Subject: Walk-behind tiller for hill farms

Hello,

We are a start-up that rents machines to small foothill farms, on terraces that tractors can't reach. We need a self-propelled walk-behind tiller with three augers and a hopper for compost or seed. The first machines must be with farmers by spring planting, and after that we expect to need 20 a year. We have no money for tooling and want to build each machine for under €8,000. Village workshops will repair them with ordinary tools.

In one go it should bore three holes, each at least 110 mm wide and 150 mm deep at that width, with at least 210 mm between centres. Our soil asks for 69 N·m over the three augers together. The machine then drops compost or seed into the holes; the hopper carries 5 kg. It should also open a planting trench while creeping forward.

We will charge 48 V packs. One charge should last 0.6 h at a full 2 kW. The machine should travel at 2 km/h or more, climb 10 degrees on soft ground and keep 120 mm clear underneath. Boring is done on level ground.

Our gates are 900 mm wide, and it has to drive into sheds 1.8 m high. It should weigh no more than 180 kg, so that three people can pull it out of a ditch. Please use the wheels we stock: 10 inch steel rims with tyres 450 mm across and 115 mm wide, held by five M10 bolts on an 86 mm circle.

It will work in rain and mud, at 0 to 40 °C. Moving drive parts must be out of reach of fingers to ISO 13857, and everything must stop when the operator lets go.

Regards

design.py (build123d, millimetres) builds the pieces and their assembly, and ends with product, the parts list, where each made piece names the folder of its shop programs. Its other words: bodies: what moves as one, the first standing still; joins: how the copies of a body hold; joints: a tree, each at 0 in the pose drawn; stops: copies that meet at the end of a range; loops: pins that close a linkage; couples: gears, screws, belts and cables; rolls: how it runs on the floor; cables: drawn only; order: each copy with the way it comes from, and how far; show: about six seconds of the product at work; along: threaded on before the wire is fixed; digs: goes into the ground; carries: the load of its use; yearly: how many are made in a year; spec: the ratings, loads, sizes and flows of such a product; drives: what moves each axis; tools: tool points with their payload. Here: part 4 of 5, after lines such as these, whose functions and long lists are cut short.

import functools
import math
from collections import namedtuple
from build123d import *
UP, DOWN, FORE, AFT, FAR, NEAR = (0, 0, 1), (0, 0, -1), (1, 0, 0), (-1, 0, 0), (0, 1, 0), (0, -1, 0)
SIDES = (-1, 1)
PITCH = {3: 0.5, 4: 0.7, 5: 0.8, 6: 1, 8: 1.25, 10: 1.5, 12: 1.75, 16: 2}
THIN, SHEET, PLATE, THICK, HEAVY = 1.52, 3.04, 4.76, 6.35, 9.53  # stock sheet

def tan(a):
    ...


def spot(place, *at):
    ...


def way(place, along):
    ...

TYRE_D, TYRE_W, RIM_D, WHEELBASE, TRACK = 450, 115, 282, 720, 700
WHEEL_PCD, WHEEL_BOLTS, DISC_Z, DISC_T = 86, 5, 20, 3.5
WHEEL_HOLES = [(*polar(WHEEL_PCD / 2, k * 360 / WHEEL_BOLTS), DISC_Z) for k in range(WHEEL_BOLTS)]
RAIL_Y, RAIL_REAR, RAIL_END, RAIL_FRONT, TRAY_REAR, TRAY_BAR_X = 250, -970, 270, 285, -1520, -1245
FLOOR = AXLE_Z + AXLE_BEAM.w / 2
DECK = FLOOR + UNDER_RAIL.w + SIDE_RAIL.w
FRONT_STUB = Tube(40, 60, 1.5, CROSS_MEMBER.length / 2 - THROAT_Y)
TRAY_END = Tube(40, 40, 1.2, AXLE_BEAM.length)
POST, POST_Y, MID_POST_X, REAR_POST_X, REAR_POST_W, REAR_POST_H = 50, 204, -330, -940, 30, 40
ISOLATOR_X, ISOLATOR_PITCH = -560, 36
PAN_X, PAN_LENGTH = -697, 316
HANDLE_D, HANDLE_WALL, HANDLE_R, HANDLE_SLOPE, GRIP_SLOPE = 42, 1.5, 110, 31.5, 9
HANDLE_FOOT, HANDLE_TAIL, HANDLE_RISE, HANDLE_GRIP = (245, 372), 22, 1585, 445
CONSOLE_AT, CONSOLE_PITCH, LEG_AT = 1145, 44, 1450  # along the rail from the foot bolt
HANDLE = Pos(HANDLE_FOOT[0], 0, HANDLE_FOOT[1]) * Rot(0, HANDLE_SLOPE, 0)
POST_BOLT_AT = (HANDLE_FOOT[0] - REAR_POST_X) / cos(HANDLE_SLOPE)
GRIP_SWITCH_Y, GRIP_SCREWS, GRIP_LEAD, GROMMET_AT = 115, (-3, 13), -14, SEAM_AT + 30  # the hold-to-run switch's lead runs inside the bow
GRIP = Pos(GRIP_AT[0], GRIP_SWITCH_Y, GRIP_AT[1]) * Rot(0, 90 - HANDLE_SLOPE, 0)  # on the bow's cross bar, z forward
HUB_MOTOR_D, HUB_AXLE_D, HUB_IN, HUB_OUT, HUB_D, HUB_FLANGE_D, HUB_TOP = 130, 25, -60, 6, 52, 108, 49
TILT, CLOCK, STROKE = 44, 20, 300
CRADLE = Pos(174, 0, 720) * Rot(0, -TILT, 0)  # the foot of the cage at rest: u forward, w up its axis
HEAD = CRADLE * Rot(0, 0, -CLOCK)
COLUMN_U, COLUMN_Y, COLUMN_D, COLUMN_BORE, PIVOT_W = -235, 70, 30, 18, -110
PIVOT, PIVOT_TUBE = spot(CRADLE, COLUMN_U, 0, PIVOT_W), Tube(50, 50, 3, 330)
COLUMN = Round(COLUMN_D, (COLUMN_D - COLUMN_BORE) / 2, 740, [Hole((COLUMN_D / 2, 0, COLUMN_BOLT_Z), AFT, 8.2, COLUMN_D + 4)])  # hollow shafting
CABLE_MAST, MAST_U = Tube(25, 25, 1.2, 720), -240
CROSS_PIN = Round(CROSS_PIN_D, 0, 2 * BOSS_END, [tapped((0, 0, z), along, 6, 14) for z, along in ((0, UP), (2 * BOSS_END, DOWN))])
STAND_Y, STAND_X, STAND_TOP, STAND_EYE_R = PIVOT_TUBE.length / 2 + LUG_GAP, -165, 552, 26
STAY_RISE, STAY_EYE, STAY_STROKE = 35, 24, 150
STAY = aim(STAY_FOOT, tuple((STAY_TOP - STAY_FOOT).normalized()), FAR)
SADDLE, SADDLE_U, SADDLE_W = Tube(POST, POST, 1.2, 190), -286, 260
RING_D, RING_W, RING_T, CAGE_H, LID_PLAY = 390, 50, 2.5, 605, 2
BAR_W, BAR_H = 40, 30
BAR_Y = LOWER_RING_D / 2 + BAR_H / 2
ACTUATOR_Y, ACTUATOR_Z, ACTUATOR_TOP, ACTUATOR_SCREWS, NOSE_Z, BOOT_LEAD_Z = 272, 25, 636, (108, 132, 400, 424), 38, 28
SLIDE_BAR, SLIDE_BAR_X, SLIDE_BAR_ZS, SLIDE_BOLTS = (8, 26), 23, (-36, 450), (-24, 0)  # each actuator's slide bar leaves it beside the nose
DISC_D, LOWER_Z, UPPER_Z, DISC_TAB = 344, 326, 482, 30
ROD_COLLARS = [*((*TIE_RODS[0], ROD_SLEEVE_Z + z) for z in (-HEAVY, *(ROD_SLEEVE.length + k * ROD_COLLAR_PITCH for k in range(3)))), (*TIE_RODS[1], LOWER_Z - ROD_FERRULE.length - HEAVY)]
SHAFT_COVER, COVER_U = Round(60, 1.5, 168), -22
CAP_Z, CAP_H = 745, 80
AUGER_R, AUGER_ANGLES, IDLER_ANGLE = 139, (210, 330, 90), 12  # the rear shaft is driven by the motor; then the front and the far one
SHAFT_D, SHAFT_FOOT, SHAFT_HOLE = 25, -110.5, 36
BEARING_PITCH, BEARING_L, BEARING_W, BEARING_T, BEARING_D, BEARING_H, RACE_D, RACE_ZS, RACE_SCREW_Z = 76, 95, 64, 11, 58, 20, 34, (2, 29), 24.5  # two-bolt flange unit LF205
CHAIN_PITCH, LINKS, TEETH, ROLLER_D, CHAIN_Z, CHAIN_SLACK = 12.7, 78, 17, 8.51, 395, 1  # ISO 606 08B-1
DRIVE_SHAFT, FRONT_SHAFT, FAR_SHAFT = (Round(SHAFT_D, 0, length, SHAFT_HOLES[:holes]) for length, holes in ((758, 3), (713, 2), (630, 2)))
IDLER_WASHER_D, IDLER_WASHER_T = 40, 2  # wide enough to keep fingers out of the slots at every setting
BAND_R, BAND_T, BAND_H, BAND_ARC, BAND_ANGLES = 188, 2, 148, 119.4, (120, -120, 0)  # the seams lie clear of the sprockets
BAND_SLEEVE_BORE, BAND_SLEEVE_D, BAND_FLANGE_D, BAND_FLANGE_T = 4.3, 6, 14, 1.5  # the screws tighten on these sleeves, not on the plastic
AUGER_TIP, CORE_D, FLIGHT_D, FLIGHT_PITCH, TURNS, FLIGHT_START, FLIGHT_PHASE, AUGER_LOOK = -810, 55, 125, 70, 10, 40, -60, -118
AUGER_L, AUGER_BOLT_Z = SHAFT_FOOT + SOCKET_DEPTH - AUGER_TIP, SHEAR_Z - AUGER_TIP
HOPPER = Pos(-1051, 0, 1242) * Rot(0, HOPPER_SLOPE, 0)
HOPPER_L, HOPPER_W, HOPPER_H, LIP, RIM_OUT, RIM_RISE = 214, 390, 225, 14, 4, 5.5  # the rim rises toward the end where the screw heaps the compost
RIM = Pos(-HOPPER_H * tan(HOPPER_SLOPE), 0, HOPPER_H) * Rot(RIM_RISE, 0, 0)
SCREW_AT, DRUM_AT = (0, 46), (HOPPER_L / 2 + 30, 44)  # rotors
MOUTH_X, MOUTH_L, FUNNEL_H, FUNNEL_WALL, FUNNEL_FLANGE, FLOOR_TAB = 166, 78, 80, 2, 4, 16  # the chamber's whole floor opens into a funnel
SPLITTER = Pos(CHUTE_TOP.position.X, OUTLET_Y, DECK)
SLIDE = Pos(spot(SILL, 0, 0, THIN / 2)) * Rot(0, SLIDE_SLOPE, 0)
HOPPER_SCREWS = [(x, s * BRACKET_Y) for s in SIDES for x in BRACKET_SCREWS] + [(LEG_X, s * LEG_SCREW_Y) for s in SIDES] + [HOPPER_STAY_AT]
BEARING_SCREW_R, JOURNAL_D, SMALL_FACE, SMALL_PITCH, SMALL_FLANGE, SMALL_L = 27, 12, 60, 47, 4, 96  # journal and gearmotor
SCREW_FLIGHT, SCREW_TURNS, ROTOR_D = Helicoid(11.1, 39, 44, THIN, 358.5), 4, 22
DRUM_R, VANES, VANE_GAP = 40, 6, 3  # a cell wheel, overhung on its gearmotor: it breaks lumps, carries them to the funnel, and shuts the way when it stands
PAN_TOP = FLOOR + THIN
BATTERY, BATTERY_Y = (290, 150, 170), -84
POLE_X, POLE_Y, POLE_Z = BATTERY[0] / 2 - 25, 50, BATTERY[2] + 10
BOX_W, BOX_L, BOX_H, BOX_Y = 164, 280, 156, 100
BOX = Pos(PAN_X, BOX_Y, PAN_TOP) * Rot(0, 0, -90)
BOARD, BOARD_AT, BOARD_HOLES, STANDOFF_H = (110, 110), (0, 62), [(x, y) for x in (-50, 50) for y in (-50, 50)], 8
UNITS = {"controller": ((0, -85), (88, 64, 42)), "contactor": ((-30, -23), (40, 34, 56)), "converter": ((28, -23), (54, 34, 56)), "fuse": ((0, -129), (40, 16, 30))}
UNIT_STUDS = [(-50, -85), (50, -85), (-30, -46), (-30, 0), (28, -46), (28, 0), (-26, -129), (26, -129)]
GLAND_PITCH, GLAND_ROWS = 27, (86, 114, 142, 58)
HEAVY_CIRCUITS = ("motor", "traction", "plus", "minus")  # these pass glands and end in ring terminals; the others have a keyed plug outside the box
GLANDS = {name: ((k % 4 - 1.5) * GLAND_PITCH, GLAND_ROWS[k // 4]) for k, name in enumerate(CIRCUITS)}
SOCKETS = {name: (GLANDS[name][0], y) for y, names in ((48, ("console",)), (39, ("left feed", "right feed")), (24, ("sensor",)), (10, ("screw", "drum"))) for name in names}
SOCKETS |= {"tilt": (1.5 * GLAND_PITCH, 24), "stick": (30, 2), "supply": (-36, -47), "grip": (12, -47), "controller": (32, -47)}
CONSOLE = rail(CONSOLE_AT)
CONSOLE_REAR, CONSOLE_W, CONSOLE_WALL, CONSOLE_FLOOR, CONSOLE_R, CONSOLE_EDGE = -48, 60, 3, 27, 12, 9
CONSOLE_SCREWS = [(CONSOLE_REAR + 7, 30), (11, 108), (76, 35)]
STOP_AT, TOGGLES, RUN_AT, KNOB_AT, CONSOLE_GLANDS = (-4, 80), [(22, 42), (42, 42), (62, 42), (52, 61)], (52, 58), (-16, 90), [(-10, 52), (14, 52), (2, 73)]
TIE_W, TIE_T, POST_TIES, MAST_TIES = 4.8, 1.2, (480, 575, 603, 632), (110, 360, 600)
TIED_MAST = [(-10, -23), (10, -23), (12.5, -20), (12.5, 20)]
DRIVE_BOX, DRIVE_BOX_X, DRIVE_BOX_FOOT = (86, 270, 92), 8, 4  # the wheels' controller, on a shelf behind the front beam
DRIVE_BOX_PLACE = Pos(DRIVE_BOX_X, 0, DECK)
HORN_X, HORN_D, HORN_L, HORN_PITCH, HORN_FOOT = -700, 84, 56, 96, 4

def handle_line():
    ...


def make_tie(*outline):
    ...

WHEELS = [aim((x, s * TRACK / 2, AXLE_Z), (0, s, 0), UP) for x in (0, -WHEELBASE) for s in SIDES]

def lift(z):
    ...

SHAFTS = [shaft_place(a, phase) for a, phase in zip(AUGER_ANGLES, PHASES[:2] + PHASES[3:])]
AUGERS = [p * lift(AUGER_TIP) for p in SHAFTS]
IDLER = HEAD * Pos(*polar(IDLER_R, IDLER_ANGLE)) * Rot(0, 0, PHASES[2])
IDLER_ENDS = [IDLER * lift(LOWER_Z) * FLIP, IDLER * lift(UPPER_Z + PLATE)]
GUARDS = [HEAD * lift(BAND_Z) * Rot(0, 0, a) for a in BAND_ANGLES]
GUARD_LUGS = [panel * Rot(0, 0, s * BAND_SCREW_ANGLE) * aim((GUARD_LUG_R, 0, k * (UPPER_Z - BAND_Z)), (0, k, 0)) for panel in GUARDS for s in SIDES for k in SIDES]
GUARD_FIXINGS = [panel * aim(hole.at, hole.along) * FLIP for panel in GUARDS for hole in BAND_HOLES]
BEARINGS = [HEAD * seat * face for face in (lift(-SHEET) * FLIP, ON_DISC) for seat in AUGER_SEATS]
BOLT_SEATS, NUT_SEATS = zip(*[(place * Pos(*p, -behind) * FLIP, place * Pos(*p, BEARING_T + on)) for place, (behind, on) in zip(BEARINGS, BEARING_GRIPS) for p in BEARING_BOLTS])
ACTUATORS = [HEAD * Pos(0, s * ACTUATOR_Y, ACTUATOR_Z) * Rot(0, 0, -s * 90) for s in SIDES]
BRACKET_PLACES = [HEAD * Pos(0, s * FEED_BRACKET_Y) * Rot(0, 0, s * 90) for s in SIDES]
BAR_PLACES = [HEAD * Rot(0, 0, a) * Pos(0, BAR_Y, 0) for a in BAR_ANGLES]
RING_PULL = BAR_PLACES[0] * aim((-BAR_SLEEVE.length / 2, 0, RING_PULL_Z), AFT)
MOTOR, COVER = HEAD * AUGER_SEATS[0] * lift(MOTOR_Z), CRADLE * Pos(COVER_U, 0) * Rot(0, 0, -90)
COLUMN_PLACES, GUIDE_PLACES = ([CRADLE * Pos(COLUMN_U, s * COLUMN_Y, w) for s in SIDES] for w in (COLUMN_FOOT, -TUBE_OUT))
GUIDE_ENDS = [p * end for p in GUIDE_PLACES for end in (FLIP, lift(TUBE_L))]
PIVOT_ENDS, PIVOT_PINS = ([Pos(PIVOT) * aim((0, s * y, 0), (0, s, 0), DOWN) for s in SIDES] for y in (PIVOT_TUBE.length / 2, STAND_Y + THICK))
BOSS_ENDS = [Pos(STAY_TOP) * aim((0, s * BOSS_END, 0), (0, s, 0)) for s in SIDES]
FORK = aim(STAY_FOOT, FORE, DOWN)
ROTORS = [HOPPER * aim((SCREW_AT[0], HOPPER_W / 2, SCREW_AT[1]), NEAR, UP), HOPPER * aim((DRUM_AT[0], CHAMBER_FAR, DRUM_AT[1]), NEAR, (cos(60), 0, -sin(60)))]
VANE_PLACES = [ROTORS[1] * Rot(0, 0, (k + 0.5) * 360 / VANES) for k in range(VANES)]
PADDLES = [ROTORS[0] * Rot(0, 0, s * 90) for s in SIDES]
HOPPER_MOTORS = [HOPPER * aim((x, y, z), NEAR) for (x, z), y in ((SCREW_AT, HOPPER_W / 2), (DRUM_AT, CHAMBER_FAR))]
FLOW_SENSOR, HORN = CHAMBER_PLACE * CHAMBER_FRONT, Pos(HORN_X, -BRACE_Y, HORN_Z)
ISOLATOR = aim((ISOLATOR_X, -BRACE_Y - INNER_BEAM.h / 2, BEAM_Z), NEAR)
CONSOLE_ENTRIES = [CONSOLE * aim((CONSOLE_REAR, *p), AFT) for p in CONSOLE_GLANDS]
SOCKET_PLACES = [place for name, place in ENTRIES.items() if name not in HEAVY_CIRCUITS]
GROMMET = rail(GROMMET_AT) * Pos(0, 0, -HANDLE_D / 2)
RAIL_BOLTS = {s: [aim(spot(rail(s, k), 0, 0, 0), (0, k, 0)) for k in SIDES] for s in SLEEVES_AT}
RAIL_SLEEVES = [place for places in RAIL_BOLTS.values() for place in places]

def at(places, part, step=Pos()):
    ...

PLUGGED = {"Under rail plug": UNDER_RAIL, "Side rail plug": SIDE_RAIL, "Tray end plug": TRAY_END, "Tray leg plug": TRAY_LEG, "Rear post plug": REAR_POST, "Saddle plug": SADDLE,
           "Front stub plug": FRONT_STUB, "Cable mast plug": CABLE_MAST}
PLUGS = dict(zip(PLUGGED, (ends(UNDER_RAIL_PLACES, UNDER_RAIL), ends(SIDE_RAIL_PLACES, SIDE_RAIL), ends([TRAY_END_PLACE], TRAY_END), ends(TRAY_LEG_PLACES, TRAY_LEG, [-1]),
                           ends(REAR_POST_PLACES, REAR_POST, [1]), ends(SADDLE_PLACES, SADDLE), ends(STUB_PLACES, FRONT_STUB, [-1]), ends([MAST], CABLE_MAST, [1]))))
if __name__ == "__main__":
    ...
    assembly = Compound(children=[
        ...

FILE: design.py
        *at([Pos(MID_POST_X, -POST_Y, z) for z in POST_TIES], make_tie((-25, 25), (-25, -25), (-11, -43.5), (1, -43.5), (25, -25), (34, -3), (34, 3), (25, 25))),  # Post tie
        *at([CRADLE * Pos(MAST_U, 0, w) for w in MAST_TIES], make_tie(*TIED_MAST, *[(-x, -y) for x, y in TIED_MAST])),  # Mast tie
    ])


# ---------------------------------------------------------------- product
BLUE, AQUA, CREAM, BLACK, GREY = "#5b8fa8 paint", "#55b2b4 paint", "#d6cebe paint", "#1b1b1d paint", "#9fb0b0 paint"
TEAL, ORANGE, RED, BROWN, OLIVE, ZINC, SILVER = "#5f9fac paint", "#c4602f paint", "#9c2f25 paint", "#48241f paint", "#8b9068 paint", "zinc steel", "#cfcfc2 paint"
SKY, DARK, SLATE_BLUE, YELLOW_ZINC = "#7fb2c9 paint", "#2e3236 paint", "#66808f paint", "#b9a25a zinc steel"
S235, S355, DC01, C45, BRONZE, ALUMINIUM = "mild steel S235", "structural steel S355", "steel DC01", "steel C45", "phosphor bronze", "aluminium 6061-T6"
MADE = [
    (S235, BLUE, ["Side rail", "Rail cap", "Cross member", "Pivot member", "Front beam", "Beam cap", "Front stub", "Front return", "Box shelf", "Splitter seat", "Rear post", "Post stay", "Middle post", "Saddle",
                  "Saddle bar", "Inner beam", "Cable hook", "Foot bracket", "Head stand", "Stay lug", "Back bar", "Guide tube", "Cage post"]),
    (S235, BLACK, ["Axle beam", "Axle bush", "Under rail", "Tray side", "Tray end", "Tray bar", "Tray leg", "Floor pan", "Battery strap", "Battery stop"]),
    (S235, CREAM, ["Handle rail", "Rail sleeve", "Handle bow", "Level brace", "Lower brace", "Upper brace", "Cross brace", "Brace upright", "Rear strap", "Hopper bracket", "Hopper stay", "Leg strap"]),
    (S235, DARK, ["Pivot tube", "Pivot boss", "Column socket", "Cable mast", "Tilt boss", "Tie rod", "Rod collar"]), (S355, DARK, ["Tilt cheek", "Near yoke arm", "Far yoke arm"]), (S355, CREAM, ["Scraper"]),
    (S235, TEAL, ["Near bar", "Bar sleeve", "Side bar", "Bar cap", "Upper ring", "Lower disc", "Upper disc", "Guard lug"]),
    (S235, GREY, ["Lower ring", "Bottom plate", "Lid handle"]), (S235, SLATE_BLUE, ["Shaft cover", "Auger plate"]),
    (S235, BROWN, ["Top plate"]), (S235, OLIVE, ["Hopper leg", "Rod sleeve"]), (S235, SKY, ["Horn bracket"]),
    (S235, ZINC, ["Screw shaft", "Paddle", "Drum shaft"]), (S235, YELLOW_ZINC, ["Idler spacer"]), (C45, YELLOW_ZINC, ["Idler spindle"]), (S235, "#b39a55 paint", ["Rod ferrule"]),
    (S235, "chrome", ["Lower sleeve", "Upper sleeve", "Boss cap"]),
    (S355, ORANGE, ["Near yoke plate", "Far yoke plate"]), (S235, RED, ["Feed bracket"]),
    (S355, BLACK, ["Auger core", "Auger socket", "Auger plug", "Flight"]), ("wear steel 450 HB", BLACK, ["Tooth", "Centre blade"]),
    (C45, "#aea67e zinc steel", ["Drive shaft", "Front shaft", "Far shaft"]), (C45, ZINC, ["Pivot pin", "Stay pin"]), ("alloy steel 42CrMo4", ZINC, ["Cross pin"]),
    ("hardened shaft steel", "chrome", ["Column"]),
    (BRONZE, "bronze", ["Pivot bush", "Guide bush"]), (ALUMINIUM, BLACK, ["Shaft cap", "Hopper grid"]),
    (DC01, AQUA, ["Hopper trough", "Hopper rim", "Hopper near end", "Hopper far end", "Chamber", "Mouth frame", "Chamber floor", "Chamber end", "Chamber baffle", "Hopper liner", "Hopper slide", "Slide cheek"]),
    (DC01, ZINC, ["Screw flight", "Return flight", "Drum vane"]), (DC01, BLACK, ["Box body", "Box end", "Gland plate", "Box lid"]),
    ("acetal (POM)", "black plastic", ["Hopper bearing"]), ("PA12", "black plastic", ["Console", "Console lid", "Spout", "Splitter"]), ("acrylic", "#17292b plastic", ["Window pane"]),
    ("PC", "clear", ["Chain guard", "Guard rim"]), ("foam", "black rubber", ["Box gasket"]), ("FR4", "green plastic", ["Control board"]),
]
FOLDERS = {"Guide bush": "bush"}
# The shear bolts are ISO 4018 class 4.6, which has the sizes of the bolt named
STANDARD = {
    "Foot bolt": "ISO4017 M8x60", "Foot nut": "ISO7040 M8", "Post bolt": "ISO4762 M8x55", "Post nut": "ISO7040 M8", "Axle bolt": "ISO4017 M10x55", "Axle nut": "ISO7040 M10", "Wheel bolt": "ISO4017 M10x16",
    "Pivot pin screw": "ISO4762 M6x10", "Cap set screw": "ISO4026 M5x6", "Lid bolt": "ISO4017 M8x16", "Lid washer": "ISO7089 M8", "Actuator screw": "ISO4762 M8x12", "Stay clip": "DIN6799 9",
    "Column bolt": "ISO4017 M8x55", "Column nut": "ISO7040 M8", "Boss cap screw": "ISO7380 M6x20", "Slide bolt": "ISO4017 M8x12", "Ring pull nut": "ISO7040 M10", "Bearing bolt": "ISO4017 M8x30", "Bearing nut": "ISO7040 M8",
    "Race set screw": "ISO4026 M6x6", "Idler bolt": "ISO4017 M8x20", "Guard screw": "ISO7380 M4x10", "Motor screw": "ISO4762 M6x22", "Motor nut": "ISO7040 M6",
    "Plug bolt": "ISO4017 M8x70", "Plug nut": "ISO7040 M8", "Shear bolt": "ISO4017 M6x65 class 4.6 (ISO 4018)", "Shear bolt nut": "ISO7040 M6", "Leg bolt": "ISO4017 M8x65", "Leg nut": "ISO7040 M8",
    "Hopper stud": "STUD M6x20", "Hopper nut": "ISO7040 M6", "Bearing screw": "ISO7380 M4x12", "Hopper motor screw": "ISO7380 M4x8", "Rotor set screw": "ISO4026 M5x8",
    "Pan screw": "ISO7380 M5x12", "Pan nut": "ISO7040 M5", "Isolator screw": "ISO4762 M5x10", "Clinch nut": "CLINCH M4", "Box lid screw": "ISO7380 M4x8", "Unit stud": "STUD M4x12", "Unit nut": "ISO10511 M4",
    "Standoff": "STANDOFF M3x8", "Board screw": "ISO7045 M3x6", "Gland": "GLAND M16", "Console lid screw": "TAPPING 2.9x13", "Console washer": "ISO7089 M5", "Console screw": "ISO4762 M5x60", "Console nut": "ISO7040 M5", "Toggle nut": "ISO4035 M6x0.75",
    "Rail cap bolt": "ISO4017 M6x16", "Rail cap nut": "ISO7040 M6", "Spout nut": "CLINCH M4", "Spout screw": "ISO7380 M4x10", "Splitter screw": "ISO4762 M5x10", "Controller screw": "ISO4762 M6x10", "Horn screw": "ISO4762 M5x8",
    "Grid screw": "ISO7380 M4x8", "Strap pad": "FOOT 25x3", "Fan screw": "ISO7380 M4x30", "Filter screw": "ISO7380 M4x16", "Vent nut": "ISO10511 M4", "Grip switch screw": "ISO4762 M4x10",
}


def thread(d, start, end, male=False, pitch=None):
    return {"male": male, "d": d, "pitch": pitch or PITCH[d], "from": list(start), "to": list(end)}


def unit(name, finish, grams, material="steel", threads=(), **more):
    return {"bought": name, "finish": finish, "material": material, "grams": grams, **({"threads": list(threads)} if threads else {}), **more}


PAD = ACTUATOR_Y - BAR_Y - BAR_H / 2
WHEEL, FEED = "steel wheel 10 inch, 5 x 86, with tyre 115/85-10", "electric slide actuator 24 V 36 W, 750 N, 15 mm/s, 300 stroke, self-locking, with limit switches and Hall encoder"
STAY_UNIT, GEARMOTOR = "electric linear actuator 24 V 60 W, 4000 N, 4 mm/s, 150 stroke, self-locking, with adjustable limit switches", "brushless gear motor 48 V 1400 W, 20:1, hollow output 25, with spring brake"
SMALL_MOTOR, HUB_MOTOR = "DC gear motor 24 V 25 W, 40 rpm, 4 N m", "geared hub motor 48 V 150 W, 30 rpm, 45 N m, with spring brake, flange 5 x 86"
FLANGE_UNIT, IDLER_UNIT = "sealed two-bolt flange bearing unit LF205, bore 25", "idler sprocket 08B-1, 17 teeth, hardened, on a sealed ball bearing, bore 16"
BOUGHT = {
    "Rim": unit(WHEEL, "#6f9fbb paint", 2200), "Tyre": unit(WHEEL, "black rubber", 2800, "rubber"),
    "Hub motor": unit(HUB_MOTOR, BLACK, 2600), "Wheel hub": unit(HUB_MOTOR, BLACK, 1000, "steel", [thread(10, p, (*p[:2], HUB_OUT + 0.5)) for p in WHEEL_HOLES]),
    "Feed actuator": unit(FEED, SILVER, 3600, "aluminium", [*(thread(8, (PAD, 0, z), (PAD - 12, 0, z)) for z in ACTUATOR_SCREWS), thread(16, (0, 0, ACTUATOR_TOP), (0, 0, ACTUATOR_TOP - 10), pitch=1.5)]),
    "Feed slide": unit(FEED, "stainless steel", 680, "stainless steel", [thread(8, (SLIDE_BAR_X, 0, z), (SLIDE_BAR_X + SLIDE_BAR[0], 0, z)) for z in SLIDE_BOLTS]),
    "Cable boot": unit("conduit fitting M16 with rubber boot", "#2a2b31 plastic", 70, "PA6", [thread(16, (0, 0, 0), (0, 0, -8), True, 1.5)]),
    "Tilt actuator": unit(STAY_UNIT, BLUE, 2900, "aluminium"), "Tilt rod": unit(STAY_UNIT, "stainless steel", 600, "stainless steel"),
    "Auger gearmotor": unit(GEARMOTOR, "#a9b8b8 paint", 7300, "aluminium"), "Gearmotor output": unit(GEARMOTOR, "steel", 300),
    "Hopper motor": unit(SMALL_MOTOR, OLIVE, 520), "Hopper motor shaft": unit(SMALL_MOTOR, "steel", 20),
    "Bearing housing": unit(FLANGE_UNIT, DARK, 280, "cast iron"),
    "Bearing race": unit(FLANGE_UNIT, "steel", 90, "steel", [thread(6, (RACE_D / 2, 0, RACE_SCREW_Z), (SHAFT_D / 2, 0, RACE_SCREW_Z))]),
    "Sprocket": unit("sprocket 08B-1, 17 teeth, hardened, bore 25 with cross hole 8", "blackened steel", 400),
    "Idler sprocket": unit(IDLER_UNIT, "#2f6b52 paint", 220), "Idler race": unit(IDLER_UNIT, "steel", 35),
    "Idler washer": unit(f"wide washer 8.4 x {IDLER_WASHER_D} x {IDLER_WASHER_T}", ZINC, 19), "Guard sleeve": unit(f"flanged compression limiter {BAND_SLEEVE_BORE} x {BAND_SLEEVE_D} x {BAND_T}, flange {BAND_FLANGE_D} x {BAND_FLANGE_T}", ZINC, 1.9),
    "Dust ring": unit("V-ring for a 25 shaft", "black rubber", 8, "rubber NBR"), "Front dust ring": unit("V-ring for a 32 shaft", "black rubber", 7, "rubber NBR"),
    "Ring pull": unit("eye bolt M10x55 with ring", "stainless steel", 110, "stainless steel", [thread(10, (0, 0, 0), (0, 0, -55), True)]),
    **{name: unit(f"ribbed end plug for tube {tube.w} x {tube.h}", "#5b8fa8 plastic" if tube in (SADDLE, FRONT_STUB) else "black plastic", 8, "LDPE") for name, tube in PLUGGED.items()},
    "Column plug": unit("steel cup plug for an 18 bore", ZINC, 4), "Grommet": unit("grommet 8 x 4", "black rubber", 1, "rubber"),
    "Hole plug": unit("ribbed plug for an 8 hole", "black plastic", 0.3, "LDPE"),
    "Box fan": unit("fan 24 V 2 W, 60 x 60 x 15", "black plastic", 45, "PBT-GF30"), "Vent filter": unit("fan guard 60 x 60 with dust filter", "black plastic", 12, "ABS"),
    "Panel socket": unit("keyed circular panel socket M16, 5 A, IP67, a different insert for each circuit", "chrome", 15, "brass", [thread(16, (0, 0, 0), (0, 0, -8), True, 1.5), thread(16, (0, 0, 3), (0, 0, 11), True, 0.75)]),
    "Panel plug": unit("keyed circular cable plug M16 with cord grip, 5 A, IP67, a different insert for each circuit", "black plastic", 25, "PA6", [thread(16, (0, 0, 4), (0, 0, 11), pitch=0.75)]),
    "Grip switch": unit("hold-to-run paddle switch for a 42 mm handle, 24 V 3 A, IP65", "black plastic", 80, "PA6", [thread(4, (0, y, HANDLE_D / 2), (0, y, HANDLE_D / 2 + 12)) for y in GRIP_SCREWS]),
    "Seal washer": unit("bonded sealing washer M5", ZINC, 0.4), "Lid spacer": unit("spacer washer 4.3 x 8 x 2", ZINC, 0.6),
    "Chute": unit("clear PVC hose, bore 45, wall 2.5", "clear", 480, "PVC"), "Chute clip": unit("worm drive hose clip 40-60", "stainless steel", 20, "stainless steel", flexible=True),
    "Chain": unit(f"roller chain 08B-1 with O-rings, {LINKS} links", "blackened steel", 700),
    "Sprocket pin": unit("spring pin ISO 8752 8x50", "blackened steel", 12, "spring steel"), "Motor pin": unit("spring pin ISO 8752 8x40", "blackened steel", 10, "spring steel"),
    "Plumb sensor": unit("inclination sensor M12x1, 24 V", "stainless steel", 30, "brass", [thread(12, (0, 0, 0), (0, 0, -6), True, 1)]),
    "Flow sensor": unit("capacitive blockage sensor M16x1.5, 24 V 0.5 A, with delay", "#2a2b31 plastic", 30, "PA6", [thread(16, (0, 0, 0), (0, 0, -7), True, 1.5)]),
    "Sensor nut": unit("sensor lock nut M16x1.5", "black plastic", 2, "PA6", [thread(16, (0, 0, 0), (0, 0, 4), pitch=1.5)]),
    "Horn": unit("signal horn 24 V 6 W, IP65", BLUE, 300, "aluminium"),
    "Wheel controller": unit("four-channel brushless wheel controller 48 V 4 x 8 A with joystick, enable and mode inputs and brake outputs, IP65", BLACK, 1900, "aluminium"),
    "Battery": unit("LiFePO4 battery 48 V 25 Ah with protection board, thermistor, covered poles and charging socket", "black plastic", 10500, "ABS"),
    "Isolator": unit("battery isolator switch 48 V with 63 A fuse", "#33352f plastic", 220, "PA6", [thread(5, (s * ISOLATOR_PITCH / 2, 0, 0), (s * ISOLATOR_PITCH / 2, 0, 12)) for s in SIDES]),
    "Motor controller": unit("reversing brushless motor controller 48 V 40 A with enable input and brake output", "aluminium", 420, "aluminium"),
    "Contactor": unit("DC contactor 48 V 80 A, coil 48 V, with precharge resistor and coil suppressor", "black plastic", 190, "PA6"), "Converter": unit("DC-DC converter 48 V to 24 V 10 A with input fuse", "aluminium", 210, "aluminium"),
    "Coil fuse": unit("blade fuse holder 58 V with 3 A fuse", "black plastic", 25, "PA6"),
    "Gland nut": unit("gland lock nut M16x1.5", "black plastic", 2, "PA6", [thread(16, (0, 0, 0), (0, 0, 4), pitch=1.5)]),
    "Speed knob": unit("sealed potentiometer 10 k with twist grip, M16", "chrome", 60, "brass", [thread(16, (0, 0, 0), (0, 0, -12), True, 1.5)]),
    "Switch nut": unit("switch lock nut M16x1.5", "black plastic", 2, "PA6", [thread(16, (0, 0, 0), (0, 0, 4), pitch=1.5)]),
    "Stop button nut": unit("switch lock nut M22x1.5", "black plastic", 3, "PA6", [thread(22, (0, 0, 0), (0, 0, 5), pitch=1.5)]),
    "Toggle": unit("toggle switch on-off-on M6x0.75, 24 V 3 A", "chrome", 6, "brass", [thread(6, (0, 0, 5), (0, 0, -3), True, 0.75)]),
    "Post tie": unit("cable tie 4.8 x 300", "black plastic", 2, "PA6", flexible=True), "Mast tie": unit("cable tie 4.8 x 200", "black plastic", 2, "PA6", flexible=True),
    "Elbow gland": unit("elbow cable gland M16", "black plastic", 15, "PA6", [thread(16, (0, 0, 0), (0, 0, -8), True, 1.5)]),
    "Stop button": unit("latching emergency stop switch 22 mm, two break contacts, 48 V 3 A", "#d8302c plastic", 40, "PA6", [thread(22, (0, 0, 0), (0, 0, -12), True, 1.5)]),
    "Button guard": unit("half shroud for a 22 mm push button", "#7fb2c9 plastic", 8, "PA6"),
    "Run switch": unit("two-axis Hall joystick M16, 5 V, with push switch", "#85868a plastic", 70, "PA6", [thread(16, (0, 0, 0), (0, 0, -12), True, 1.5)]),
}
pieces = {name: {"folder": FOLDERS.get(name, name.lower().replace(" ", "_")), "material": material, "finish": finish} for material, finish, names in MADE for name in names}
pieces |= {name: {"bought": size} for name, size in STANDARD.items()} | BOUGHT


def n(name, *numbers):
    return [f"{name}-{k}" for k in numbers or (1,)]


def every(name, count, first=1):
    return n(name, *range(first, first + count))


def one(*names):
    return [f"{name}-1" for name in names]


def pairs(kind, first, second):
    """Joins copy by copy; a single copy is joined to each of the others."""
    count = max(len(first), len(second))
    return [[first[k * len(first) // count], second[k * len(second) // count], kind] for k in range(count)]


def put(copies, along, travel=60, place=Pos()):
    return {"put": copies, "from": way(place, along), "travel": travel}


def each(copies, places, along, travel=60):
    return [put([copy], along, travel, place) for copy, place in zip(copies, places)]


def led(copies, place, *moves):
    return {"put": copies, "path": [way(place, move) for move in moves]}


def group(name, *steps):
    return {"group": name, "steps": list(steps)}


def plugged(name):
    return each(every(name, len(PLUGS[name])), PLUGS[name], UP, 15)


def flange_unit(k, *moves):
    return [group(f"bearing {k}", put([f"Bearing housing-{k}", f"Bearing race-{k}"], UP), put(n("Race set screw", k), FORE, 10, BEARINGS[k - 1])), led([f"@bearing {k}"], HEAD, *moves)]


def bolted(*units):
    """The near bolts of the rear bearings come in between the guide tube and the near bar."""
    return [step for u in units for k in (2 * u - 1, 2 * u) for step in (
        led(n("Bearing bolt", k), HEAD, (0, 0, 85 if u == 1 else -45), (0, -250, 0)) if k in (1, 7) else put(n("Bearing bolt", k), UP, 45, BOLT_SEATS[k - 1]),
        put(n("Bearing nut", k), UP, 45, NUT_SEATS[k - 1]))]


def guard_panel(k, angle):
    to_front = {"turn": {"at": tuple(HEAD.position), "axis": way(HEAD, UP), "angle": -angle}} if angle else {}
    return [group(f"guard {k}", put(n("Chain guard", k), UP, 20, HEAD), put(every("Guard rim", 2, 2 * k - 1), AFT, 110, GUARDS[k - 1])),
            put([f"@guard {k}"], FORE, 150, HEAD) | to_front,
            *(step for name in ("Guard sleeve", "Guard screw") for step in each(every(name, 4, 4 * k - 3), GUARD_FIXINGS[4 * k - 4:], UP, 15))]


def joint(name, kind, on, moves, place, along=UP, **more):
    return {"name": name, "type": kind, "on": on, "moves": moves, "at": tuple(place.position), "axis": way(place, along), **more}


def cable(d, *stretches, bend=28, hanging=()):
    """Each stretch is a body and the corners of a run that is fast to it; between two stretches the cable hangs free."""
    through = []
    for body, *run in stretches:
        radii, run = [SOFT if p in hanging else bend for p in run], [Vector(p) for p in run]
        through.append([body, run[0], run[1] - run[0]])
        for a, b, c, radius in zip(run, run[1:], run[2:], radii[1:]):
            before, after = b - a, c - b
            back = min(radius * tan(before.get_angle(after) / 2), before.length * (0.9 if a is run[0] else 0.5), after.length * (0.9 if c is run[-1] else 0.5))
            if back > 0.5:
                ends = [[body, b - before.normalized() * back, before], [body, b + after.normalized() * back, after]]
                through += ends[(ends[0][1] - through[-1][1]).length < 1:]
        through.append([body, run[-1], run[-1] - run[-2]])
    return {"d": d, "finish": "black rubber", "through": [[body, tuple(p), tuple(along.normalized())] for body, p, along in through]}


def laid(place, *points):
    return [spot(place, *p) for p in points]


WHEEL_NAMES = ["front right wheel", "front left wheel", "rear right wheel", "rear left wheel"]
AUGER_NAMES = ["auger 1", "auger 2", "auger 3"]
SHAFT_COPIES, DUST_RINGS = one("Drive shaft", "Front shaft", "Far shaft"), ["Dust ring-1", "Front dust ring-1", "Dust ring-2"]
MID_POSTS, REAR_POSTS, SIDE_RAILS, CHEEKS = (every(name, 2) for name in ("Middle post", "Rear post", "Side rail", "Tilt cheek"))
BARS, DISCS, SLEEVES = one("Near bar", "Side bar", "Back bar"), one("Lower disc", "Upper disc"), one("Lower sleeve", "Upper sleeve")
ARMS, HORNS = one("Near yoke arm", "Far yoke arm"), one("Near yoke plate", "Far yoke plate")
STRUTS = every("Guide tube", 2) + every("Tie rod", 3) + one("Cage post")


def auger_copies(k):
    return [f"{name}-{k}" for name in ("Auger core", "Auger socket", "Tooth", "Auger plug", "Centre blade", "Plug bolt", "Plug nut")] + every("Flight", TURNS, (k - 1) * TURNS + 1)


bodies = {"frame": one("Axle beam")}
for k, name in enumerate(WHEEL_NAMES, 1):
    bodies[name] = [f"{piece}-{k}" for piece in ("Wheel hub", "Rim", "Tyre")] + every("Wheel bolt", WHEEL_BOLTS, (k - 1) * WHEEL_BOLTS + 1)
bodies["cradle"] = [*one("Pivot tube", "Cable mast", "Cable mast plug", "Cross pin", "Scraper"), *CHEEKS, *ARMS, *HORNS, *every("Slide bolt", 4), *every("Mast tie", len(MAST_TIES)),
                    *(c for name in ("Pivot boss", "Pivot bush", "Column socket", "Column", "Column bolt", "Column nut", "Column plug", "Tilt boss", "Boss cap", "Boss cap screw", "Feed bracket", "Feed slide") for c in every(name, 2))]
bodies["head"] = [*one("Bottom plate", "Lower ring", "Rod sleeve", "Rod ferrule", "Bar sleeve", "Ring pull", "Ring pull nut", "Top plate", "Upper ring", "Shaft cover", "Shaft cap", "Cap set screw", "Plumb sensor", "Lid handle", "Cable boot",
                       "Elbow gland", "Auger plate", "Idler spindle", "Idler spacer", "Idler race", "Chain", "Auger gearmotor"), *BARS, *DISCS, *STRUTS,
                  *(c for count, *names in ((2, "Feed actuator", "Idler washer", "Idler bolt"), (3, "Bar cap", "Lid washer", "Lid bolt", "Chain guard"),
                                            (4, "Guide bush", "Motor screw", "Motor nut"), (len(ROD_COLLARS), "Rod collar"),
                                            (6, "Bearing housing", "Guard rim"), (8, "Actuator screw"), (12, "Bearing bolt", "Bearing nut", "Guard lug", "Guard sleeve", "Guard screw")) for name in names for c in every(name, count))]
bodies["tilt actuator"], bodies["tilt rod"], bodies["idler"] = one("Tilt actuator"), one("Tilt rod"), one("Idler sprocket")
for k, name in enumerate(AUGER_NAMES, 1):
    bodies[name] = [SHAFT_COPIES[k - 1], DUST_RINGS[k - 1], *(f"{piece}-{k}" for piece in ("Sprocket", "Sprocket pin", "Shear bolt", "Shear bolt nut")),
                    *n("Bearing race", k, k + 3), *n("Race set screw", k, k + 3), *auger_copies(k)]
bodies["auger 1"] += one("Gearmotor output", "Motor pin")
bodies["auger 2"] += SLEEVES
bodies["feed screw"] = one("Screw shaft", "Return flight", "Hopper motor shaft", "Rotor set screw") + every("Screw flight", SCREW_TURNS) + every("Paddle", 2)
bodies["drum"] = ["Drum shaft-1", "Hopper motor shaft-2", "Rotor set screw-2", *every("Drum vane", VANES)]

# All welds are MIG fillet or butt welds. Screws in tapped holes are set with medium threadlocker, and nuts on through bolts lock themselves.
# The guard's screws alone have a dry nylon patch instead, which does not craze polycarbonate, and are tightened to 1.5 N m.
welds = [
    (every("Axle bush", 4), every("Axle beam", 2)), *((every("Under rail", 2), [beam]) for beam in every("Axle beam", 2)), (SIDE_RAILS, every("Under rail", 2)), (one("Splitter seat"), ["Cross member-2"]), (every("Battery stop", 2), one("Floor pan")),
    *(([member], SIDE_RAILS) for member in every("Cross member", 2) + one("Pivot member", "Front beam")), *((every(name, 2), SIDE_RAILS) for name in ("Front stub", "Beam cap", "Foot bracket")),
    *((every(name, 2), one("Front beam")) for name in ("Beam cap", "Front return", "Box shelf", "Head stand")), (every("Front return", 2), every("Front stub", 2)), (every("Head stand", 2), one("Cross member")),
    *((every("Tray side", 2), other) for other in (["Axle beam-2"], one("Tray end"), one("Tray bar"), every("Tray leg", 2))), (one("Floor pan"), every("Under rail", 2)),
    (MID_POSTS + every("Stay lug", 2), one("Pivot member")), (REAR_POSTS, ["Cross member-2"]), (every("Saddle", 2), MID_POSTS), (MID_POSTS + one("Hopper stay"), one("Saddle bar")),
    *((every(name, 2), posts) for name in ("Inner beam", "Level brace") for posts in (MID_POSTS, REAR_POSTS)), (one("Horn bracket"), one("Rear post", "Inner beam")),
    (every("Lower brace", 2), MID_POSTS), (every("Upper brace", 2), every("Lower brace", 2)), (every("Upper brace", 2), REAR_POSTS), *(([bar], REAR_POSTS + every("Rear strap", 2)) for bar in every("Cross brace", 2)),
    *((every("Brace upright", 2), every(name, 2)) for name in ("Level brace", "Upper brace")), *((every("Post stay", 4), every(name, 2)) for name in ("Side rail", "Cable hook")),
    (every("Handle rail", 2), one("Handle bow")), (every("Rail sleeve", 6), every("Handle rail", 2) * 3), (every("Cable hook", 2), REAR_POSTS), (every("Hopper bracket", 2), ["Cross brace-2"]),
    (every("Pivot boss", 2) + every("Column socket", 2) + one("Cable mast") + CHEEKS + ARMS, one("Pivot tube")), (CHEEKS, one("Cable mast")), (every("Tilt boss", 2), CHEEKS), (HORNS, ARMS), (one("Scraper"), ARMS[:1]), (every("Feed bracket", 2), HORNS),
    (BARS + STRUTS + one("Lower ring"), one("Bottom plate")), (BARS + STRUTS, DISCS[:1]), (BARS, DISCS[1:]), (BARS, every("Bar cap", 3)), (BARS, one("Lower ring")), (one("Bar sleeve"), BARS[:1]),
    (every("Guard lug", 12), DISCS * 6),
    (every("Rod collar", 4) + one("Rod sleeve"), one("Tie rod")), (["Rod collar-5", "Rod ferrule-1"], ["Tie rod-2"]), (one("Upper ring", "Shaft cover"), one("Top plate")), (one("Lid handle"), one("Upper ring")),
    *((every(name, count), every("Auger core", 3)) for name, count in (("Auger socket", 3), ("Flight", 3 * TURNS))), (every("Tooth", 3), n("Flight", *range(1, 3 * TURNS, TURNS))), (every("Centre blade", 3), every("Auger plug", 3)),
    (one("Hopper near end", "Hopper far end", "Chamber"), one("Hopper trough")), (one("Chamber baffle", "Chamber end", "Chamber floor", "Mouth frame"), one("Chamber")),
    (one("Hopper near end", "Hopper far end", "Hopper trough"), one("Hopper rim")),
    (one("Hopper near end", "Hopper far end") + every("Slide cheek", 2), one("Hopper liner")), (every("Slide cheek", 2), one("Hopper slide")),
    (every("Screw flight", SCREW_TURNS) + one("Return flight") + every("Paddle", 2), one("Screw shaft")), (every("Drum vane", VANES), one("Drum shaft")), (one("Box end", "Gland plate"), one("Box body")),
]
presses = [
    (every("Pivot bush", 2), every("Pivot boss", 2)), (every("Guide bush", 4), every("Guide tube", 2)), (DUST_RINGS, one("Drive shaft", "Lower sleeve", "Far shaft")),
    *((every("Sprocket pin", 3), other) for other in (every("Sprocket", 3), SHAFT_COPIES)), (one("Motor pin"), one("Gearmotor output", "Drive shaft")),
    (every("Hopper stud", len(HOPPER_SCREWS)), one("Hopper trough")), (every("Spout nut", 4), one("Chamber floor")),
    (every("Clinch nut", 6) + every("Unit stud", len(UNIT_STUDS)) + every("Standoff", 4), one("Box body")), (one("Chute"), one("Spout")), (every("Hole plug", 2), one("Handle bow")),
    *((every(name, len(places)), every(name.removesuffix(" plug"), 1 if PLUGGED[name] in (TRAY_END, CABLE_MAST) else 2)) for name, places in PLUGS.items()),
]
# The front shaft's sleeves and the columns' plugs are set with retaining compound, and the pane with silicone.
# The guard's rims are tabbed into its panels, and bonded with clear two-part polyurethane.
glues = [(every("Strap pad", 4), every("Battery strap", 2)), (every("Column plug", 2), every("Column", 2)), (SLEEVES, one("Front shaft")), (one("Window pane"), one("Chamber baffle")),
         (every("Guard rim", 6), every("Chain guard", 3))]
joins = [j for kind, lists in (("weld", welds), ("press", presses), ("glue", glues)) for a, b in lists for j in pairs(kind, a, b)]
joins += pairs("tie", every("Post tie", 4), MID_POSTS[:1]) + pairs("tie", every("Mast tie", len(MAST_TIES)), one("Cable mast")) + pairs("clamp", one("Chute clip"), one("Chute"))

joints = [joint(name, "hinge", "frame", name, Pos(place.position), FAR) for name, place in zip(WHEEL_NAMES, WHEELS)] + [
    # The cage is drawn up before it swings. The tilt actuator's limit switches are set at the stands' seats and at upright.
    joint("tilt", "hinge", "frame", "cradle", Pos(PIVOT), FAR, range=[0, TILT], after={"feed": STROKE}),
    joint("stay swing", "hinge", "frame", "tilt actuator", FORK, FAR, range=[-1, 6]),
    joint("stay stroke", "slide", "tilt actuator", "tilt rod", STAY, range=[0, STAY_STROKE]),
    joint("feed", "slide", "cradle", "head", GUIDE_PLACES[0], range=[0, STROKE]),  # the board keeps the thrust under what the cart's weight holds down
    *(joint(name, "hinge", "head", name, place * lift(CHAIN_Z), DOWN) for name, place in zip([*AUGER_NAMES, "idler"], [*SHAFTS, IDLER])),
    joint("feed screw", "hinge", "frame", "feed screw", ROTORS[0]), joint("drum", "hinge", "frame", "drum", ROTORS[1]),
]

PAST_STAY = (0, 0, 220), (0, 140, 0), (0, 0, 700)
order = [
    group("frame",
          put(every("Axle beam", 2), UP), *each(every("Axle bush", 4), WHEELS, UP, 80), put(every("Under rail", 2), UP), put(one("Floor pan"), UP), put(SIDE_RAILS, UP), put(every("Battery stop", 2), UP),
          put(every("Cross member", 2) + one("Pivot member", "Front beam") + every("Front stub", 2), UP), put(every("Beam cap", 2) + every("Front return", 2) + every("Box shelf", 2), UP, 90),
          put(every("Tray side", 2), AFT), put(one("Tray end"), AFT), put(one("Tray bar"), UP), put(every("Tray leg", 2), DOWN),
          put(every("Foot bracket", 2) + every("Head stand", 2) + one("Splitter seat"), UP), put(every("Stay lug", 2), UP), put(MID_POSTS + REAR_POSTS + every("Post stay", 4), UP), put(every("Saddle", 2), FORE, 60, CRADLE),
          *(put(n(name, k), along) for name in ("Inner beam", "Level brace", "Lower brace", "Upper brace", "Brace upright", "Cable hook") for k, along in ((1, NEAR), (2, FAR))), put(one("Horn bracket"), NEAR),
          put(every("Cross brace", 2) + one("Saddle bar"), AFT), put(every("Rear strap", 2), AFT), put(every("Hopper bracket", 2), FORE), put(one("Hopper stay"), UP)),
    put(["@frame"], UP), *(step for name in list(PLUGS)[:-1] for step in plugged(name)), put(every("Rail cap", 2), FORE), put(every("Rail cap bolt", 4), FORE, 30), put(every("Rail cap nut", 4), AFT, 15),
    *(step for k, place in enumerate(WHEELS, 1) for step in (put([f"Hub motor-{k}", f"Wheel hub-{k}"], UP, 100, place), put(n("Axle bolt", k), FORE), put(n("Axle nut", k), AFT, 20))),
    led(one("Splitter"), SPLITTER, (0, 0, 160), (150, 0, 0), (0, 0, 460), (0, 450, 0)), put(every("Splitter screw", 2), UP, 20), put(one("Wheel controller"), UP, 100), put(every("Controller screw", 2), UP, 20),
    put(one("Horn"), NEAR), put(every("Horn screw", 2), UP, 15), put(one("Isolator"), NEAR), put(every("Isolator screw", 2), FAR, 70),
    group("control box",
          put(one("Box body"), UP), put(one("Box end"), AFT), put(one("Gland plate"), FORE), *(led(every("Clinch nut", 3, first), BOX, (0, 0, -8), (-s * 25, 0, 0), (0, 0, 20)) for first, s in ((1, -1), (4, 1))),
          put(every("Unit stud", len(UNIT_STUDS)) + every("Standoff", 4), DOWN, 20),
          put(every("Gland", len(HEAVY_CIRCUITS)) + every("Panel socket", len(SOCKET_PLACES)), FORE, 20),
          *(led([f"Gland nut-{k}" for k, (_, z) in enumerate(GLANDS.values(), 1) if z == row], BOX, (0, -16, 0), (0, 0, 120)) for row in sorted(GLAND_ROWS)),
          put(one("Motor controller", "Contactor", "Converter", "Coil fuse"), UP, BOX_H + 10), put(every("Unit nut", len(UNIT_STUDS)), UP, BOX_H + 10), put(one("Control board"), UP, BOX_H + 10), put(every("Board screw", 4), UP, BOX_H + 10),
          put(["Vent filter-2"], AFT, 20), put(every("Filter screw", 4), AFT, 40), put(every("Vent nut", 4, 5), FORE, 15)),
    put(["@control box"], UP, 300), led(one("Battery"), Pos(), *PAST_STAY),
    *(step for k in (1, 2) for step in (group(f"strap {k}", put(n("Battery strap", k), UP), put(every("Strap pad", 2, 2 * k - 1), DOWN, 20)), led([f"@strap {k}"], Pos(), *PAST_STAY))),
    put(every("Seal washer", 4), UP, 200), put(every("Pan screw", 8), UP, 200), put(every("Pan nut", 8), DOWN, 20),
    put(one("Vent filter"), UP, 100), led(one("Box fan"), BOX, (0, 10, 0), (20, 0, 0), (0, 0, 90)), put(every("Fan screw", 4), AFT, 40), put(every("Vent nut", 4), FORE, 15),
    put(one("Box gasket"), UP), put(every("Lid spacer", 6), UP, 10), put(one("Box lid"), UP), put(every("Box lid screw", 6), UP, 20), put(every("Panel plug", len(SOCKET_PLACES)), FORE, 15),
    put(one("Tilt actuator", "Tilt rod"), UP, 150), put(one("Stay pin"), NEAR), put(one("Stay clip"), UP, 30, FORK),
    group("cradle",
          put(one("Pivot tube"), UP), *each(every("Pivot boss", 2), PIVOT_ENDS, UP, 30), put(every("Column socket", 2) + one("Cable mast") + ARMS, UP, 60, CRADLE), put(CHEEKS, AFT, 80, CRADLE),
          *each(every("Tilt boss", 2), BOSS_ENDS, UP, 20), put(one("Scraper"), FORE, 20, CRADLE), put(HORNS, UP, 20, CRADLE), put(every("Feed bracket", 2), UP, 20, CRADLE), *each(every("Pivot bush", 2), PIVOT_ENDS, UP, 30),
          put(every("Column", 2), UP, 80, CRADLE), put(every("Column bolt", 2), FORE, 70, CRADLE), put(every("Column nut", 2), AFT, 20, CRADLE), put(every("Column plug", 2), UP, 15, CRADLE), *plugged("Cable mast plug")),
    put(["@cradle"], UP, 100), put(one("Cross pin"), NEAR, CROSS_PIN.length + 10),
    *(step for name, places in (("Pivot pin", PIVOT_PINS), ("Pivot pin screw", PIVOT_PINS), ("Boss cap", BOSS_ENDS), ("Boss cap screw", BOSS_ENDS)) for step in each(every(name, 2), places, UP, 40)),

    *(step for k, place in enumerate(WHEELS, 1) for step in (put([f"Rim-{k}", f"Tyre-{k}"], UP, 140, place), put(every("Wheel bolt", WHEEL_BOLTS, (k - 1) * WHEEL_BOLTS + 1), UP, 50, place))),
    group("handle", put(one("Handle bow"), AFT, 30, HANDLE), put(every("Handle rail", 2), FORE, 30, HANDLE), *each(every("Rail sleeve", 6), RAIL_SLEEVES, UP, 50)), put(["@handle"], AFT, HANDLE_RISE, HANDLE),
    put(one("Grommet"), DOWN, 10, GROMMET), put(one("Grip switch"), FORE, 30), put(every("Grip switch screw", 2), AFT, 70), put(every("Hole plug", 2), AFT, 15),
    *each(every("Foot bolt", 2), RAIL_BOLTS[0], UP, 80), *each(every("Foot nut", 2), RAIL_BOLTS[0], DOWN, 20),
    *each(every("Post bolt", 2), RAIL_BOLTS[POST_BOLT_AT], DOWN, 115), *each(every("Post nut", 2), RAIL_BOLTS[POST_BOLT_AT], UP, 20),

    group("lid",
          put(one("Top plate"), UP, 20, HEAD), put(one("Upper ring"), DOWN, 20, HEAD), put(one("Shaft cover"), UP, 20, HEAD), put(one("Lid handle"), FORE, 30, HEAD),
          put(one("Shaft cap"), UP, 50, HEAD), put(one("Cap set screw"), AFT, 15, COVER), put(one("Plumb sensor"), UP, 20, HEAD)),
    group("idler", put(one("Idler spindle"), UP, 20, HEAD), put(one("Idler sprocket", "Idler race"), DOWN, 80, HEAD), put(one("Idler spacer"), DOWN, 60, HEAD)),
    group("head",
          put(one("Bottom plate"), UP, 20, HEAD), put(one("Lower ring") + STRUTS, UP, 60, HEAD),
          *(put([copy], UP, LOWER_Z, HEAD) for copy in (*one("Rod collar", "Rod sleeve"), *every("Rod collar", 4, 2), *one("Rod ferrule"))),
          put(DISCS[:1], UP, 20, HEAD), *each(BARS, BAR_PLACES, FAR, 40), put(one("Bar sleeve"), UP, 50, RING_PULL), put(DISCS[1:], UP, 130, HEAD), put(every("Bar cap", 3), UP, 20, HEAD),
          *each(every("Guard lug", 12), GUARD_LUGS, FORE, 50), *each(every("Guide bush", 4), GUIDE_ENDS, UP, 30),
          *(step for k, place in enumerate(ACTUATORS, 1) for step in (put([f"Feed actuator-{k}", f"Feed slide-{k}"], AFT, 40, place), put(every("Actuator screw", 4, 4 * k - 3), FORE, 50, place))),
          put(one("Cable boot", "Elbow gland"), UP, 20, HEAD), put(one("Ring pull"), UP, 60, RING_PULL), put(one("Ring pull nut"), DOWN, 20, RING_PULL),
          *(step for k in (1, 2, 3) for step in flange_unit(k, (0, 0, -30))), put(one("Auger plate"), DOWN, 30, HEAD), *bolted(1, 2, 3),
          *each(DUST_RINGS, BEARINGS, FORE, 70), put(SLEEVES[:1], UP, CAGE_H, HEAD),
          *(step for k, x in ((4, -150), (5, 150), (6, 200)) for step in flange_unit(k, (0, 0, 20), (x, 0, 0))), *bolted(4, 5, 6),
          # Each shaft is pushed up through its lower bearing, dust ring, upper bearing and sprocket, and pinned.
          put(one("Sprocket"), AFT, 120, HEAD), put(n("Sprocket", 2, 3), FORE, 200, HEAD), put(SHAFT_COPIES, DOWN, DRIVE_SHAFT.length, HEAD),
          *each(every("Sprocket pin", 3), SHAFTS, FORE, 55), put(SLEEVES[1:], UP, 200, HEAD),
          put(["@idler"], FORE, 120, HEAD * Rot(0, 0, IDLER_ANGLE)), *(step for name in ("Idler washer", "Idler bolt") for step in each(every(name, 2), IDLER_ENDS, UP, 25)), {"put": one("Chain"), "in_place": "opened"},
          put(["@lid"], UP, 110, HEAD), put(every("Lid washer", 3), UP, 10, HEAD), put(every("Lid bolt", 3), UP, 20, HEAD),
          put(one("Auger gearmotor", "Gearmotor output"), UP, 60, HEAD), put(every("Motor screw", 4), UP, 30, HEAD), led(every("Motor nut", 4), MOTOR, (0, 0, -62), (130, 0, 0)),
          led(one("Motor pin"), SHAFTS[0], (50, 0, 0), (0, 0, -55), (0, 400, 0)),
          # The guard's panels go in from the front, and the first two are turned to their places behind the bars; they come off the same way with the cage on its columns.
          *(step for k, angle in enumerate(BAND_ANGLES, 1) for step in guard_panel(k, angle)),
          # An auger is changed with the cage drawn up, where its tip has room to drop off the shaft.
          *(step for k, place in enumerate(AUGERS, 1) for step in (
              group(f"auger {k}", put(n("Auger core", k), UP, 60, place), put(n("Auger socket", k), UP, 70, place), *(put([flight], UP, AUGER_L, place) for flight in every("Flight", TURNS, (k - 1) * TURNS + 1)),
                    put(n("Tooth", k), DOWN, 60, place), group(f"tip {k}", put(n("Auger plug", k), UP, 10, place), put(n("Centre blade", k), DOWN, 10, place)), put([f"@tip {k}"], DOWN, 40, place),
                    put(n("Plug bolt", k), AFT, 80, place), put(n("Plug nut", k), FORE, 20, place)),
              put([f"@auger {k}"], DOWN, 65, place), put(n("Shear bolt", k), AFT, 75, place), put(n("Shear bolt nut", k), FORE, 20, place)))),
    put(["@head"], UP, COLUMN.length + 60, CRADLE), *(put(every("Slide bolt", 2, first), FORE, 20, place) for first, place in zip((1, 3), BRACKET_PLACES)),

    *each(every("Leg strap", 2), RAIL_BOLTS[LEG_AT], AFT), *(step for name in ("Hopper leg", "Leg bolt") for step in each(every(name, 2), RAIL_BOLTS[LEG_AT], UP, 70)), *each(every("Leg nut", 2), RAIL_BOLTS[LEG_AT], DOWN, 20),
    group("drum", put(one("Drum shaft"), NEAR), *each(every("Drum vane", VANES), VANE_PLACES, FORE, 20)),
    group("feed screw", put(one("Screw shaft"), NEAR), *(put([flight], NEAR, 360) for flight in every("Screw flight", SCREW_TURNS)), put(one("Return flight"), FAR, 80), *each(every("Paddle", 2), PADDLES, FORE, 20)),
    group("hopper",
          put(one("Hopper trough"), UP), put(every("Hopper stud", len(HOPPER_SCREWS)), UP, 20, HOPPER), group("liner", put(one("Hopper liner"), UP), put(every("Slide cheek", 2), FORE, 30, HOPPER)), put(["@liner"], NEAR, HOPPER_W),
          put(one("Hopper slide"), FORE, 100, HOPPER * SLIDE), put(one("Hopper near end"), NEAR), put(one("Hopper far end"), FAR), put(one("Hopper rim"), UP, 20),
          group("floor", put(one("Chamber floor"), UP), put(every("Spout nut", 4), UP, 10, HOPPER)),
          group("chamber", put(one("Chamber"), UP), put(one("Chamber baffle"), NEAR), put(one("Chamber end"), FAR), put(["@floor"], DOWN, 20, HOPPER), put(one("Mouth frame"), NEAR)), put(["@chamber"], FORE, 30, HOPPER),
          led(["@drum"], HOPPER, (MOUTH_X - DRUM_AT[0] - 3, 0, 0), (0, 0, -90)), put(["Hopper motor-2", "Hopper motor shaft-2"], FAR, 40), put(every("Hopper motor screw", 4, 5), FAR, 120), put(["Rotor set screw-2"], FORE, 15, ROTORS[1]),
          put(one("Window pane"), NEAR, 40), put(one("Flow sensor"), FORE, 20), led(one("Sensor nut"), Pos(), (-8, 0, 0), (0, 0, -90)),
          put(["@feed screw"], UP, HOPPER_H + 5, HOPPER), put(["Hopper motor-1", "Hopper motor shaft-1"], FAR, 40), put(every("Hopper motor screw", 4), FAR, 120),
          put(["Rotor set screw-1"], FORE, 15, ROTORS[0]), put(one("Hopper bearing"), NEAR, 50), put(every("Bearing screw", 3), NEAR, 30),
          put(one("Hopper grid"), UP, 20, HOPPER * RIM), put(every("Grid screw", 4), UP, 20, HOPPER * RIM)),
    group("chute", put(one("Spout"), UP), put(one("Chute"), DOWN, 40), {"put": one("Chute clip"), "in_place": "opened"}), put(["@chute"], UP, 40),
    put(["@hopper"], UP, 100, HOPPER), put(every("Hopper nut", len(HOPPER_SCREWS)), DOWN, 18, HOPPER), led(every("Spout screw", 4), HOPPER, (0, 0, -20), (130, 0, 0)),
    group("console lid", put(one("Console lid"), FAR), put(one("Run switch", "Speed knob"), FAR, 30), put(every("Switch nut", 2), NEAR, 30)),
    put(one("Console"), UP, 40, CONSOLE), put(every("Toggle", len(TOGGLES)), FAR, 80), put(every("Console washer", 2), FAR), put(every("Console nut", 2), FAR), put(every("Console screw", 2), DOWN, 70, CONSOLE),
    put(every("Toggle nut", len(TOGGLES)), NEAR, 20), put(one("Button guard"), NEAR, 20), put(one("Stop button"), NEAR, 50), put(one("Stop button nut"), FAR),
    put(every("Gland", 3, len(HEAVY_CIRCUITS) + 1), AFT, 20, CONSOLE), *(led(n("Gland nut", len(GLANDS) + k), CONSOLE, (12, 0, 0), (0, 60, 0)) for k in (1, 2, 3)),
    led(["@console lid"], CONSOLE, (0, 26, 0), (0, 0, -145), (0, -300, 0)), put(every("Console lid screw", len(CONSOLE_SCREWS)), FAR, 20), {"put": every("Post tie", 4) + every("Mast tie", len(MAST_TIES)), "in_place": "tied"},
]

PLUG_Z, UNIT_TOP = STANDOFF_H + 11, {name: THIN + size[2] for name, (_, size) in UNITS.items()}
TERMINALS = {name: (BOARD_AT[0] + x, BOARD_AT[1] + y, PLUG_Z) for name, (x, y) in SOCKETS.items()}
TERMINALS |= {name: (x, y, UNIT_TOP[on]) for name, x, y, on in (("motor", 13.5, -70, "controller"), ("hall", -13.5, -70, "controller"), ("minus", 36, -105, "controller"), ("plus", -40, -30, "contactor"), ("stop", -20, -14, "contactor"))}
TERMINALS |= {"traction": (40.5, -88, UNIT_TOP["controller"]), "alarm": (TERMINALS["drum"][0] + 3, *TERMINALS["drum"][1:])}
LANES = {"right feed": (-6, -36), "sensor": (6, -26), "hall": (8.5, 26), "motor": (0, 36), "left feed": (-8.5, 46)}  # along the mast's sides, and across the cart where they pass the pivot
SOFT, ON_LID = 400, CAGE_H + SHEET + 6


def from_box(name):
    """From a terminal up to its gland, and out."""
    (x, y, z), (across_box, height) = TERMINALS[name], GLANDS[name]
    return laid(BOX, (x, y, z), (x, y, height), *[(across_box, 90, height)] * (x != across_box), (across_box, BOX_L / 2 + 72, height))


def link(first, second, height, d=5):
    return cable(d, ["frame", *laid(BOX, first, (*first[:2], height), (*second[:2], height), second)], bend=3.2 * d)


def to_head(name, lands, *run):
    """Along the deck, in a free span to the pivot, up the mast, and in a standing loop, which rolls as the cage slides, down onto the lid."""
    (u, y), z = LANES[name], DECK + 6
    *_, (_, gland_y, _) = start = from_box(name)
    u, side, behind, top = MAST_U + u, math.copysign(1, y), COLUMN_U - PIVOT_TUBE.w / 2 - 10, DECK + DRIVE_BOX[2] + 9
    return [["frame", *start, (MID_POST_X - 60, 100 + y, z), (STAND_X - 20, 100 + y, z), (STAND_X + 65, y, z), (STAND_X + 65, y, top), (STAND_X + 115, y, top)],
            ["cradle", *laid(CRADLE, (behind - 30, y, PIVOT_W - 4), (behind, y, PIVOT_W - 4), (behind, y, PIVOT_W + 54), (u, 26 * side, 0), (u, 26 * side, 45), (u, 17.6 * side, 95), (u, 17.6 * side, ON_LID + 55 + STROKE / 2))],
            ["head", *laid(CRADLE, (*lands, ON_LID + 55), (*lands, ON_LID)), *run]]


def to_wheel_controller(y, z):
    return laid(DRIVE_BOX_PLACE, *((-DRIVE_BOX[0] / 2 - out, y, z) for out in (40, 0)))


def to_wheel(x, side):
    """From the wheels' controller down under the rails, to the back of a hub motor."""
    lead, z = x + (45 if x else -45), FLOOR - 8
    start = to_wheel_controller(side * (110 if x else 122), 20)[::-1]
    return ["frame", *start, (*start[-1][:2], z), *[(start[-1][0] - 90, side * (RAIL_Y - 35), z)] * (x < 0), (lead, side * (RAIL_Y - 35), z), (lead, side * (TRACK / 2 + HUB_IN), z)]


def sleeved(stretches, *sleeves):
    """A cable, and the conduits (run, diameter, finish) round its hanging parts."""
    core = cable(8, *stretches, hanging=[p for run, _, _ in sleeves for p in run])
    found = [core]
    for run, d, finish in sleeves:
        first, last = sorted(min(range(len(core["through"])), key=lambda k: math.dist(core["through"][k][1], end)) for end in (run[0], run[-1]))
        found.append({"d": d, "finish": finish, "through": core["through"][first:last + 1]})
    return found


def from_console(k):
    return laid(CONSOLE_ENTRIES[k], (0, 0, -26 - 10 * k), (0, 0, 58))


def from_hopper_motor(k, drop):
    start, turn = laid(HOPPER_MOTORS[k], (0, 0, -SMALL_L), (0, 0, -SMALL_L - 34))
    return [start, turn, (*turn[:2], turn[2] - drop)]


def over_lid(name):
    *_, (x, y, z) = from_box(name)
    return [(x - 75, y, z + 58), (x, y, z + 58), *from_box(name)[::-1]]


POLES = laid(Pos(PAN_X, BATTERY_Y, PAN_TOP), *((POLE_X, s * POLE_Y, POLE_Z + up) for s in SIDES for up in (0, 38)))
FUSE_ENDS = laid(ISOLATOR, (16, 43, 21), (16, 104, 21), (-16, 43, 21), (-16, 86, 21))
SENSOR_ARCH = laid(CRADLE, (-195, 62, 700), (-300, 75, 800), (-260, 30, 1010), (-110, 0, 1000), (COVER_U, 0, 912), (COVER_U, 0, CAP_Z + CAP_H + 22))
FLOW_HOSE = [*laid(FLOW_SENSOR, (0, 0, 10), (0, 0, 34)), (-790, 25, 1190), (-690, 25, 1000), (-600, 10, 800)]
HORN_LEADS = laid(HORN, *((x, HORN_L / 2 + out, HORN_D / 2 + 12) for x in (-10, 10) for out in (0, 40)))
STOP_LOOP = [(-795, -290, 975), (-782, -274, 905), (-746, -240, 860), (-683, -214, 846), (-556, -205, 890), (-440, -208, 890), (-376, -206, 820), (-376, -206, 755), (-372, -243, 700), (-335, -238, 650), (-335, -238, 385)]
CONSOLE_LOOP = [(-868, -235, 960), (-882, -264, 915), (-914, -268, 842), (-882, -275, 753), (-761, -282, 710), (-630, -286, 702), (-509, -288, 710), (-396, -288, 734), (-296, -284, 765), (-245, -250, 785)]
SCREW_ARC = [(-843, -200, 1055), (-776, -190, 1104), (-705, -170, 1139), (-650, -140, 1146), (-612, -125, 1095)]
SCREW_FALL = [(-612, -125, 1095), (-540, -120, 960), (-520, -120, 858), (-581, -124, 760), (-780, -122, 650), (-825, -122, 495), (-730, -122, 437), (-660, -110, 432)]
DRUM_ARC = [(-835, -200, 1075), (-765, -205, 1122), (-685, -190, 1158), (-615, -165, 1162), (-590, -100, 1125)]
DRUM_COIL = [(-590, -100, 1125), (-562, -138, 1000), (-535, -140, 880), (-600, -105, 770), (-700, -115, 700), (-790, -150, 740), (-815, -150, 860), (-812, -150, 1050), (-710, -140, 1090), (-606, -156, 1040),
             (-555, -162, 950), (-565, -158, 810), (-750, -100, 640), (-790, -96, 490), (-710, -70, 432)]
GRIP_RUN = [*laid(HANDLE * GRIP, (0, GRIP_LEAD, HANDLE_D / 2), (0, GRIP_LEAD, 0)), *laid(HANDLE, *map(tuple, handle_line()[2:0:-1])), *laid(GROMMET, (0, 0, HANDLE_D / 2), (0, 0, -15)),
            *laid(CONSOLE, (-335, -8, -40), (-235, -30, -34), (-170, -44, 20), (-145, -22, 71)), *from_console(2)[::-1]]
TOGGLE_BACK = 13 - CONSOLE_W / 2
DECK_RUN, JET, SLATE, STEEL_BLUE = DECK + 13, "black rubber", "#3a3d47 rubber", "#4d5c70 rubber"
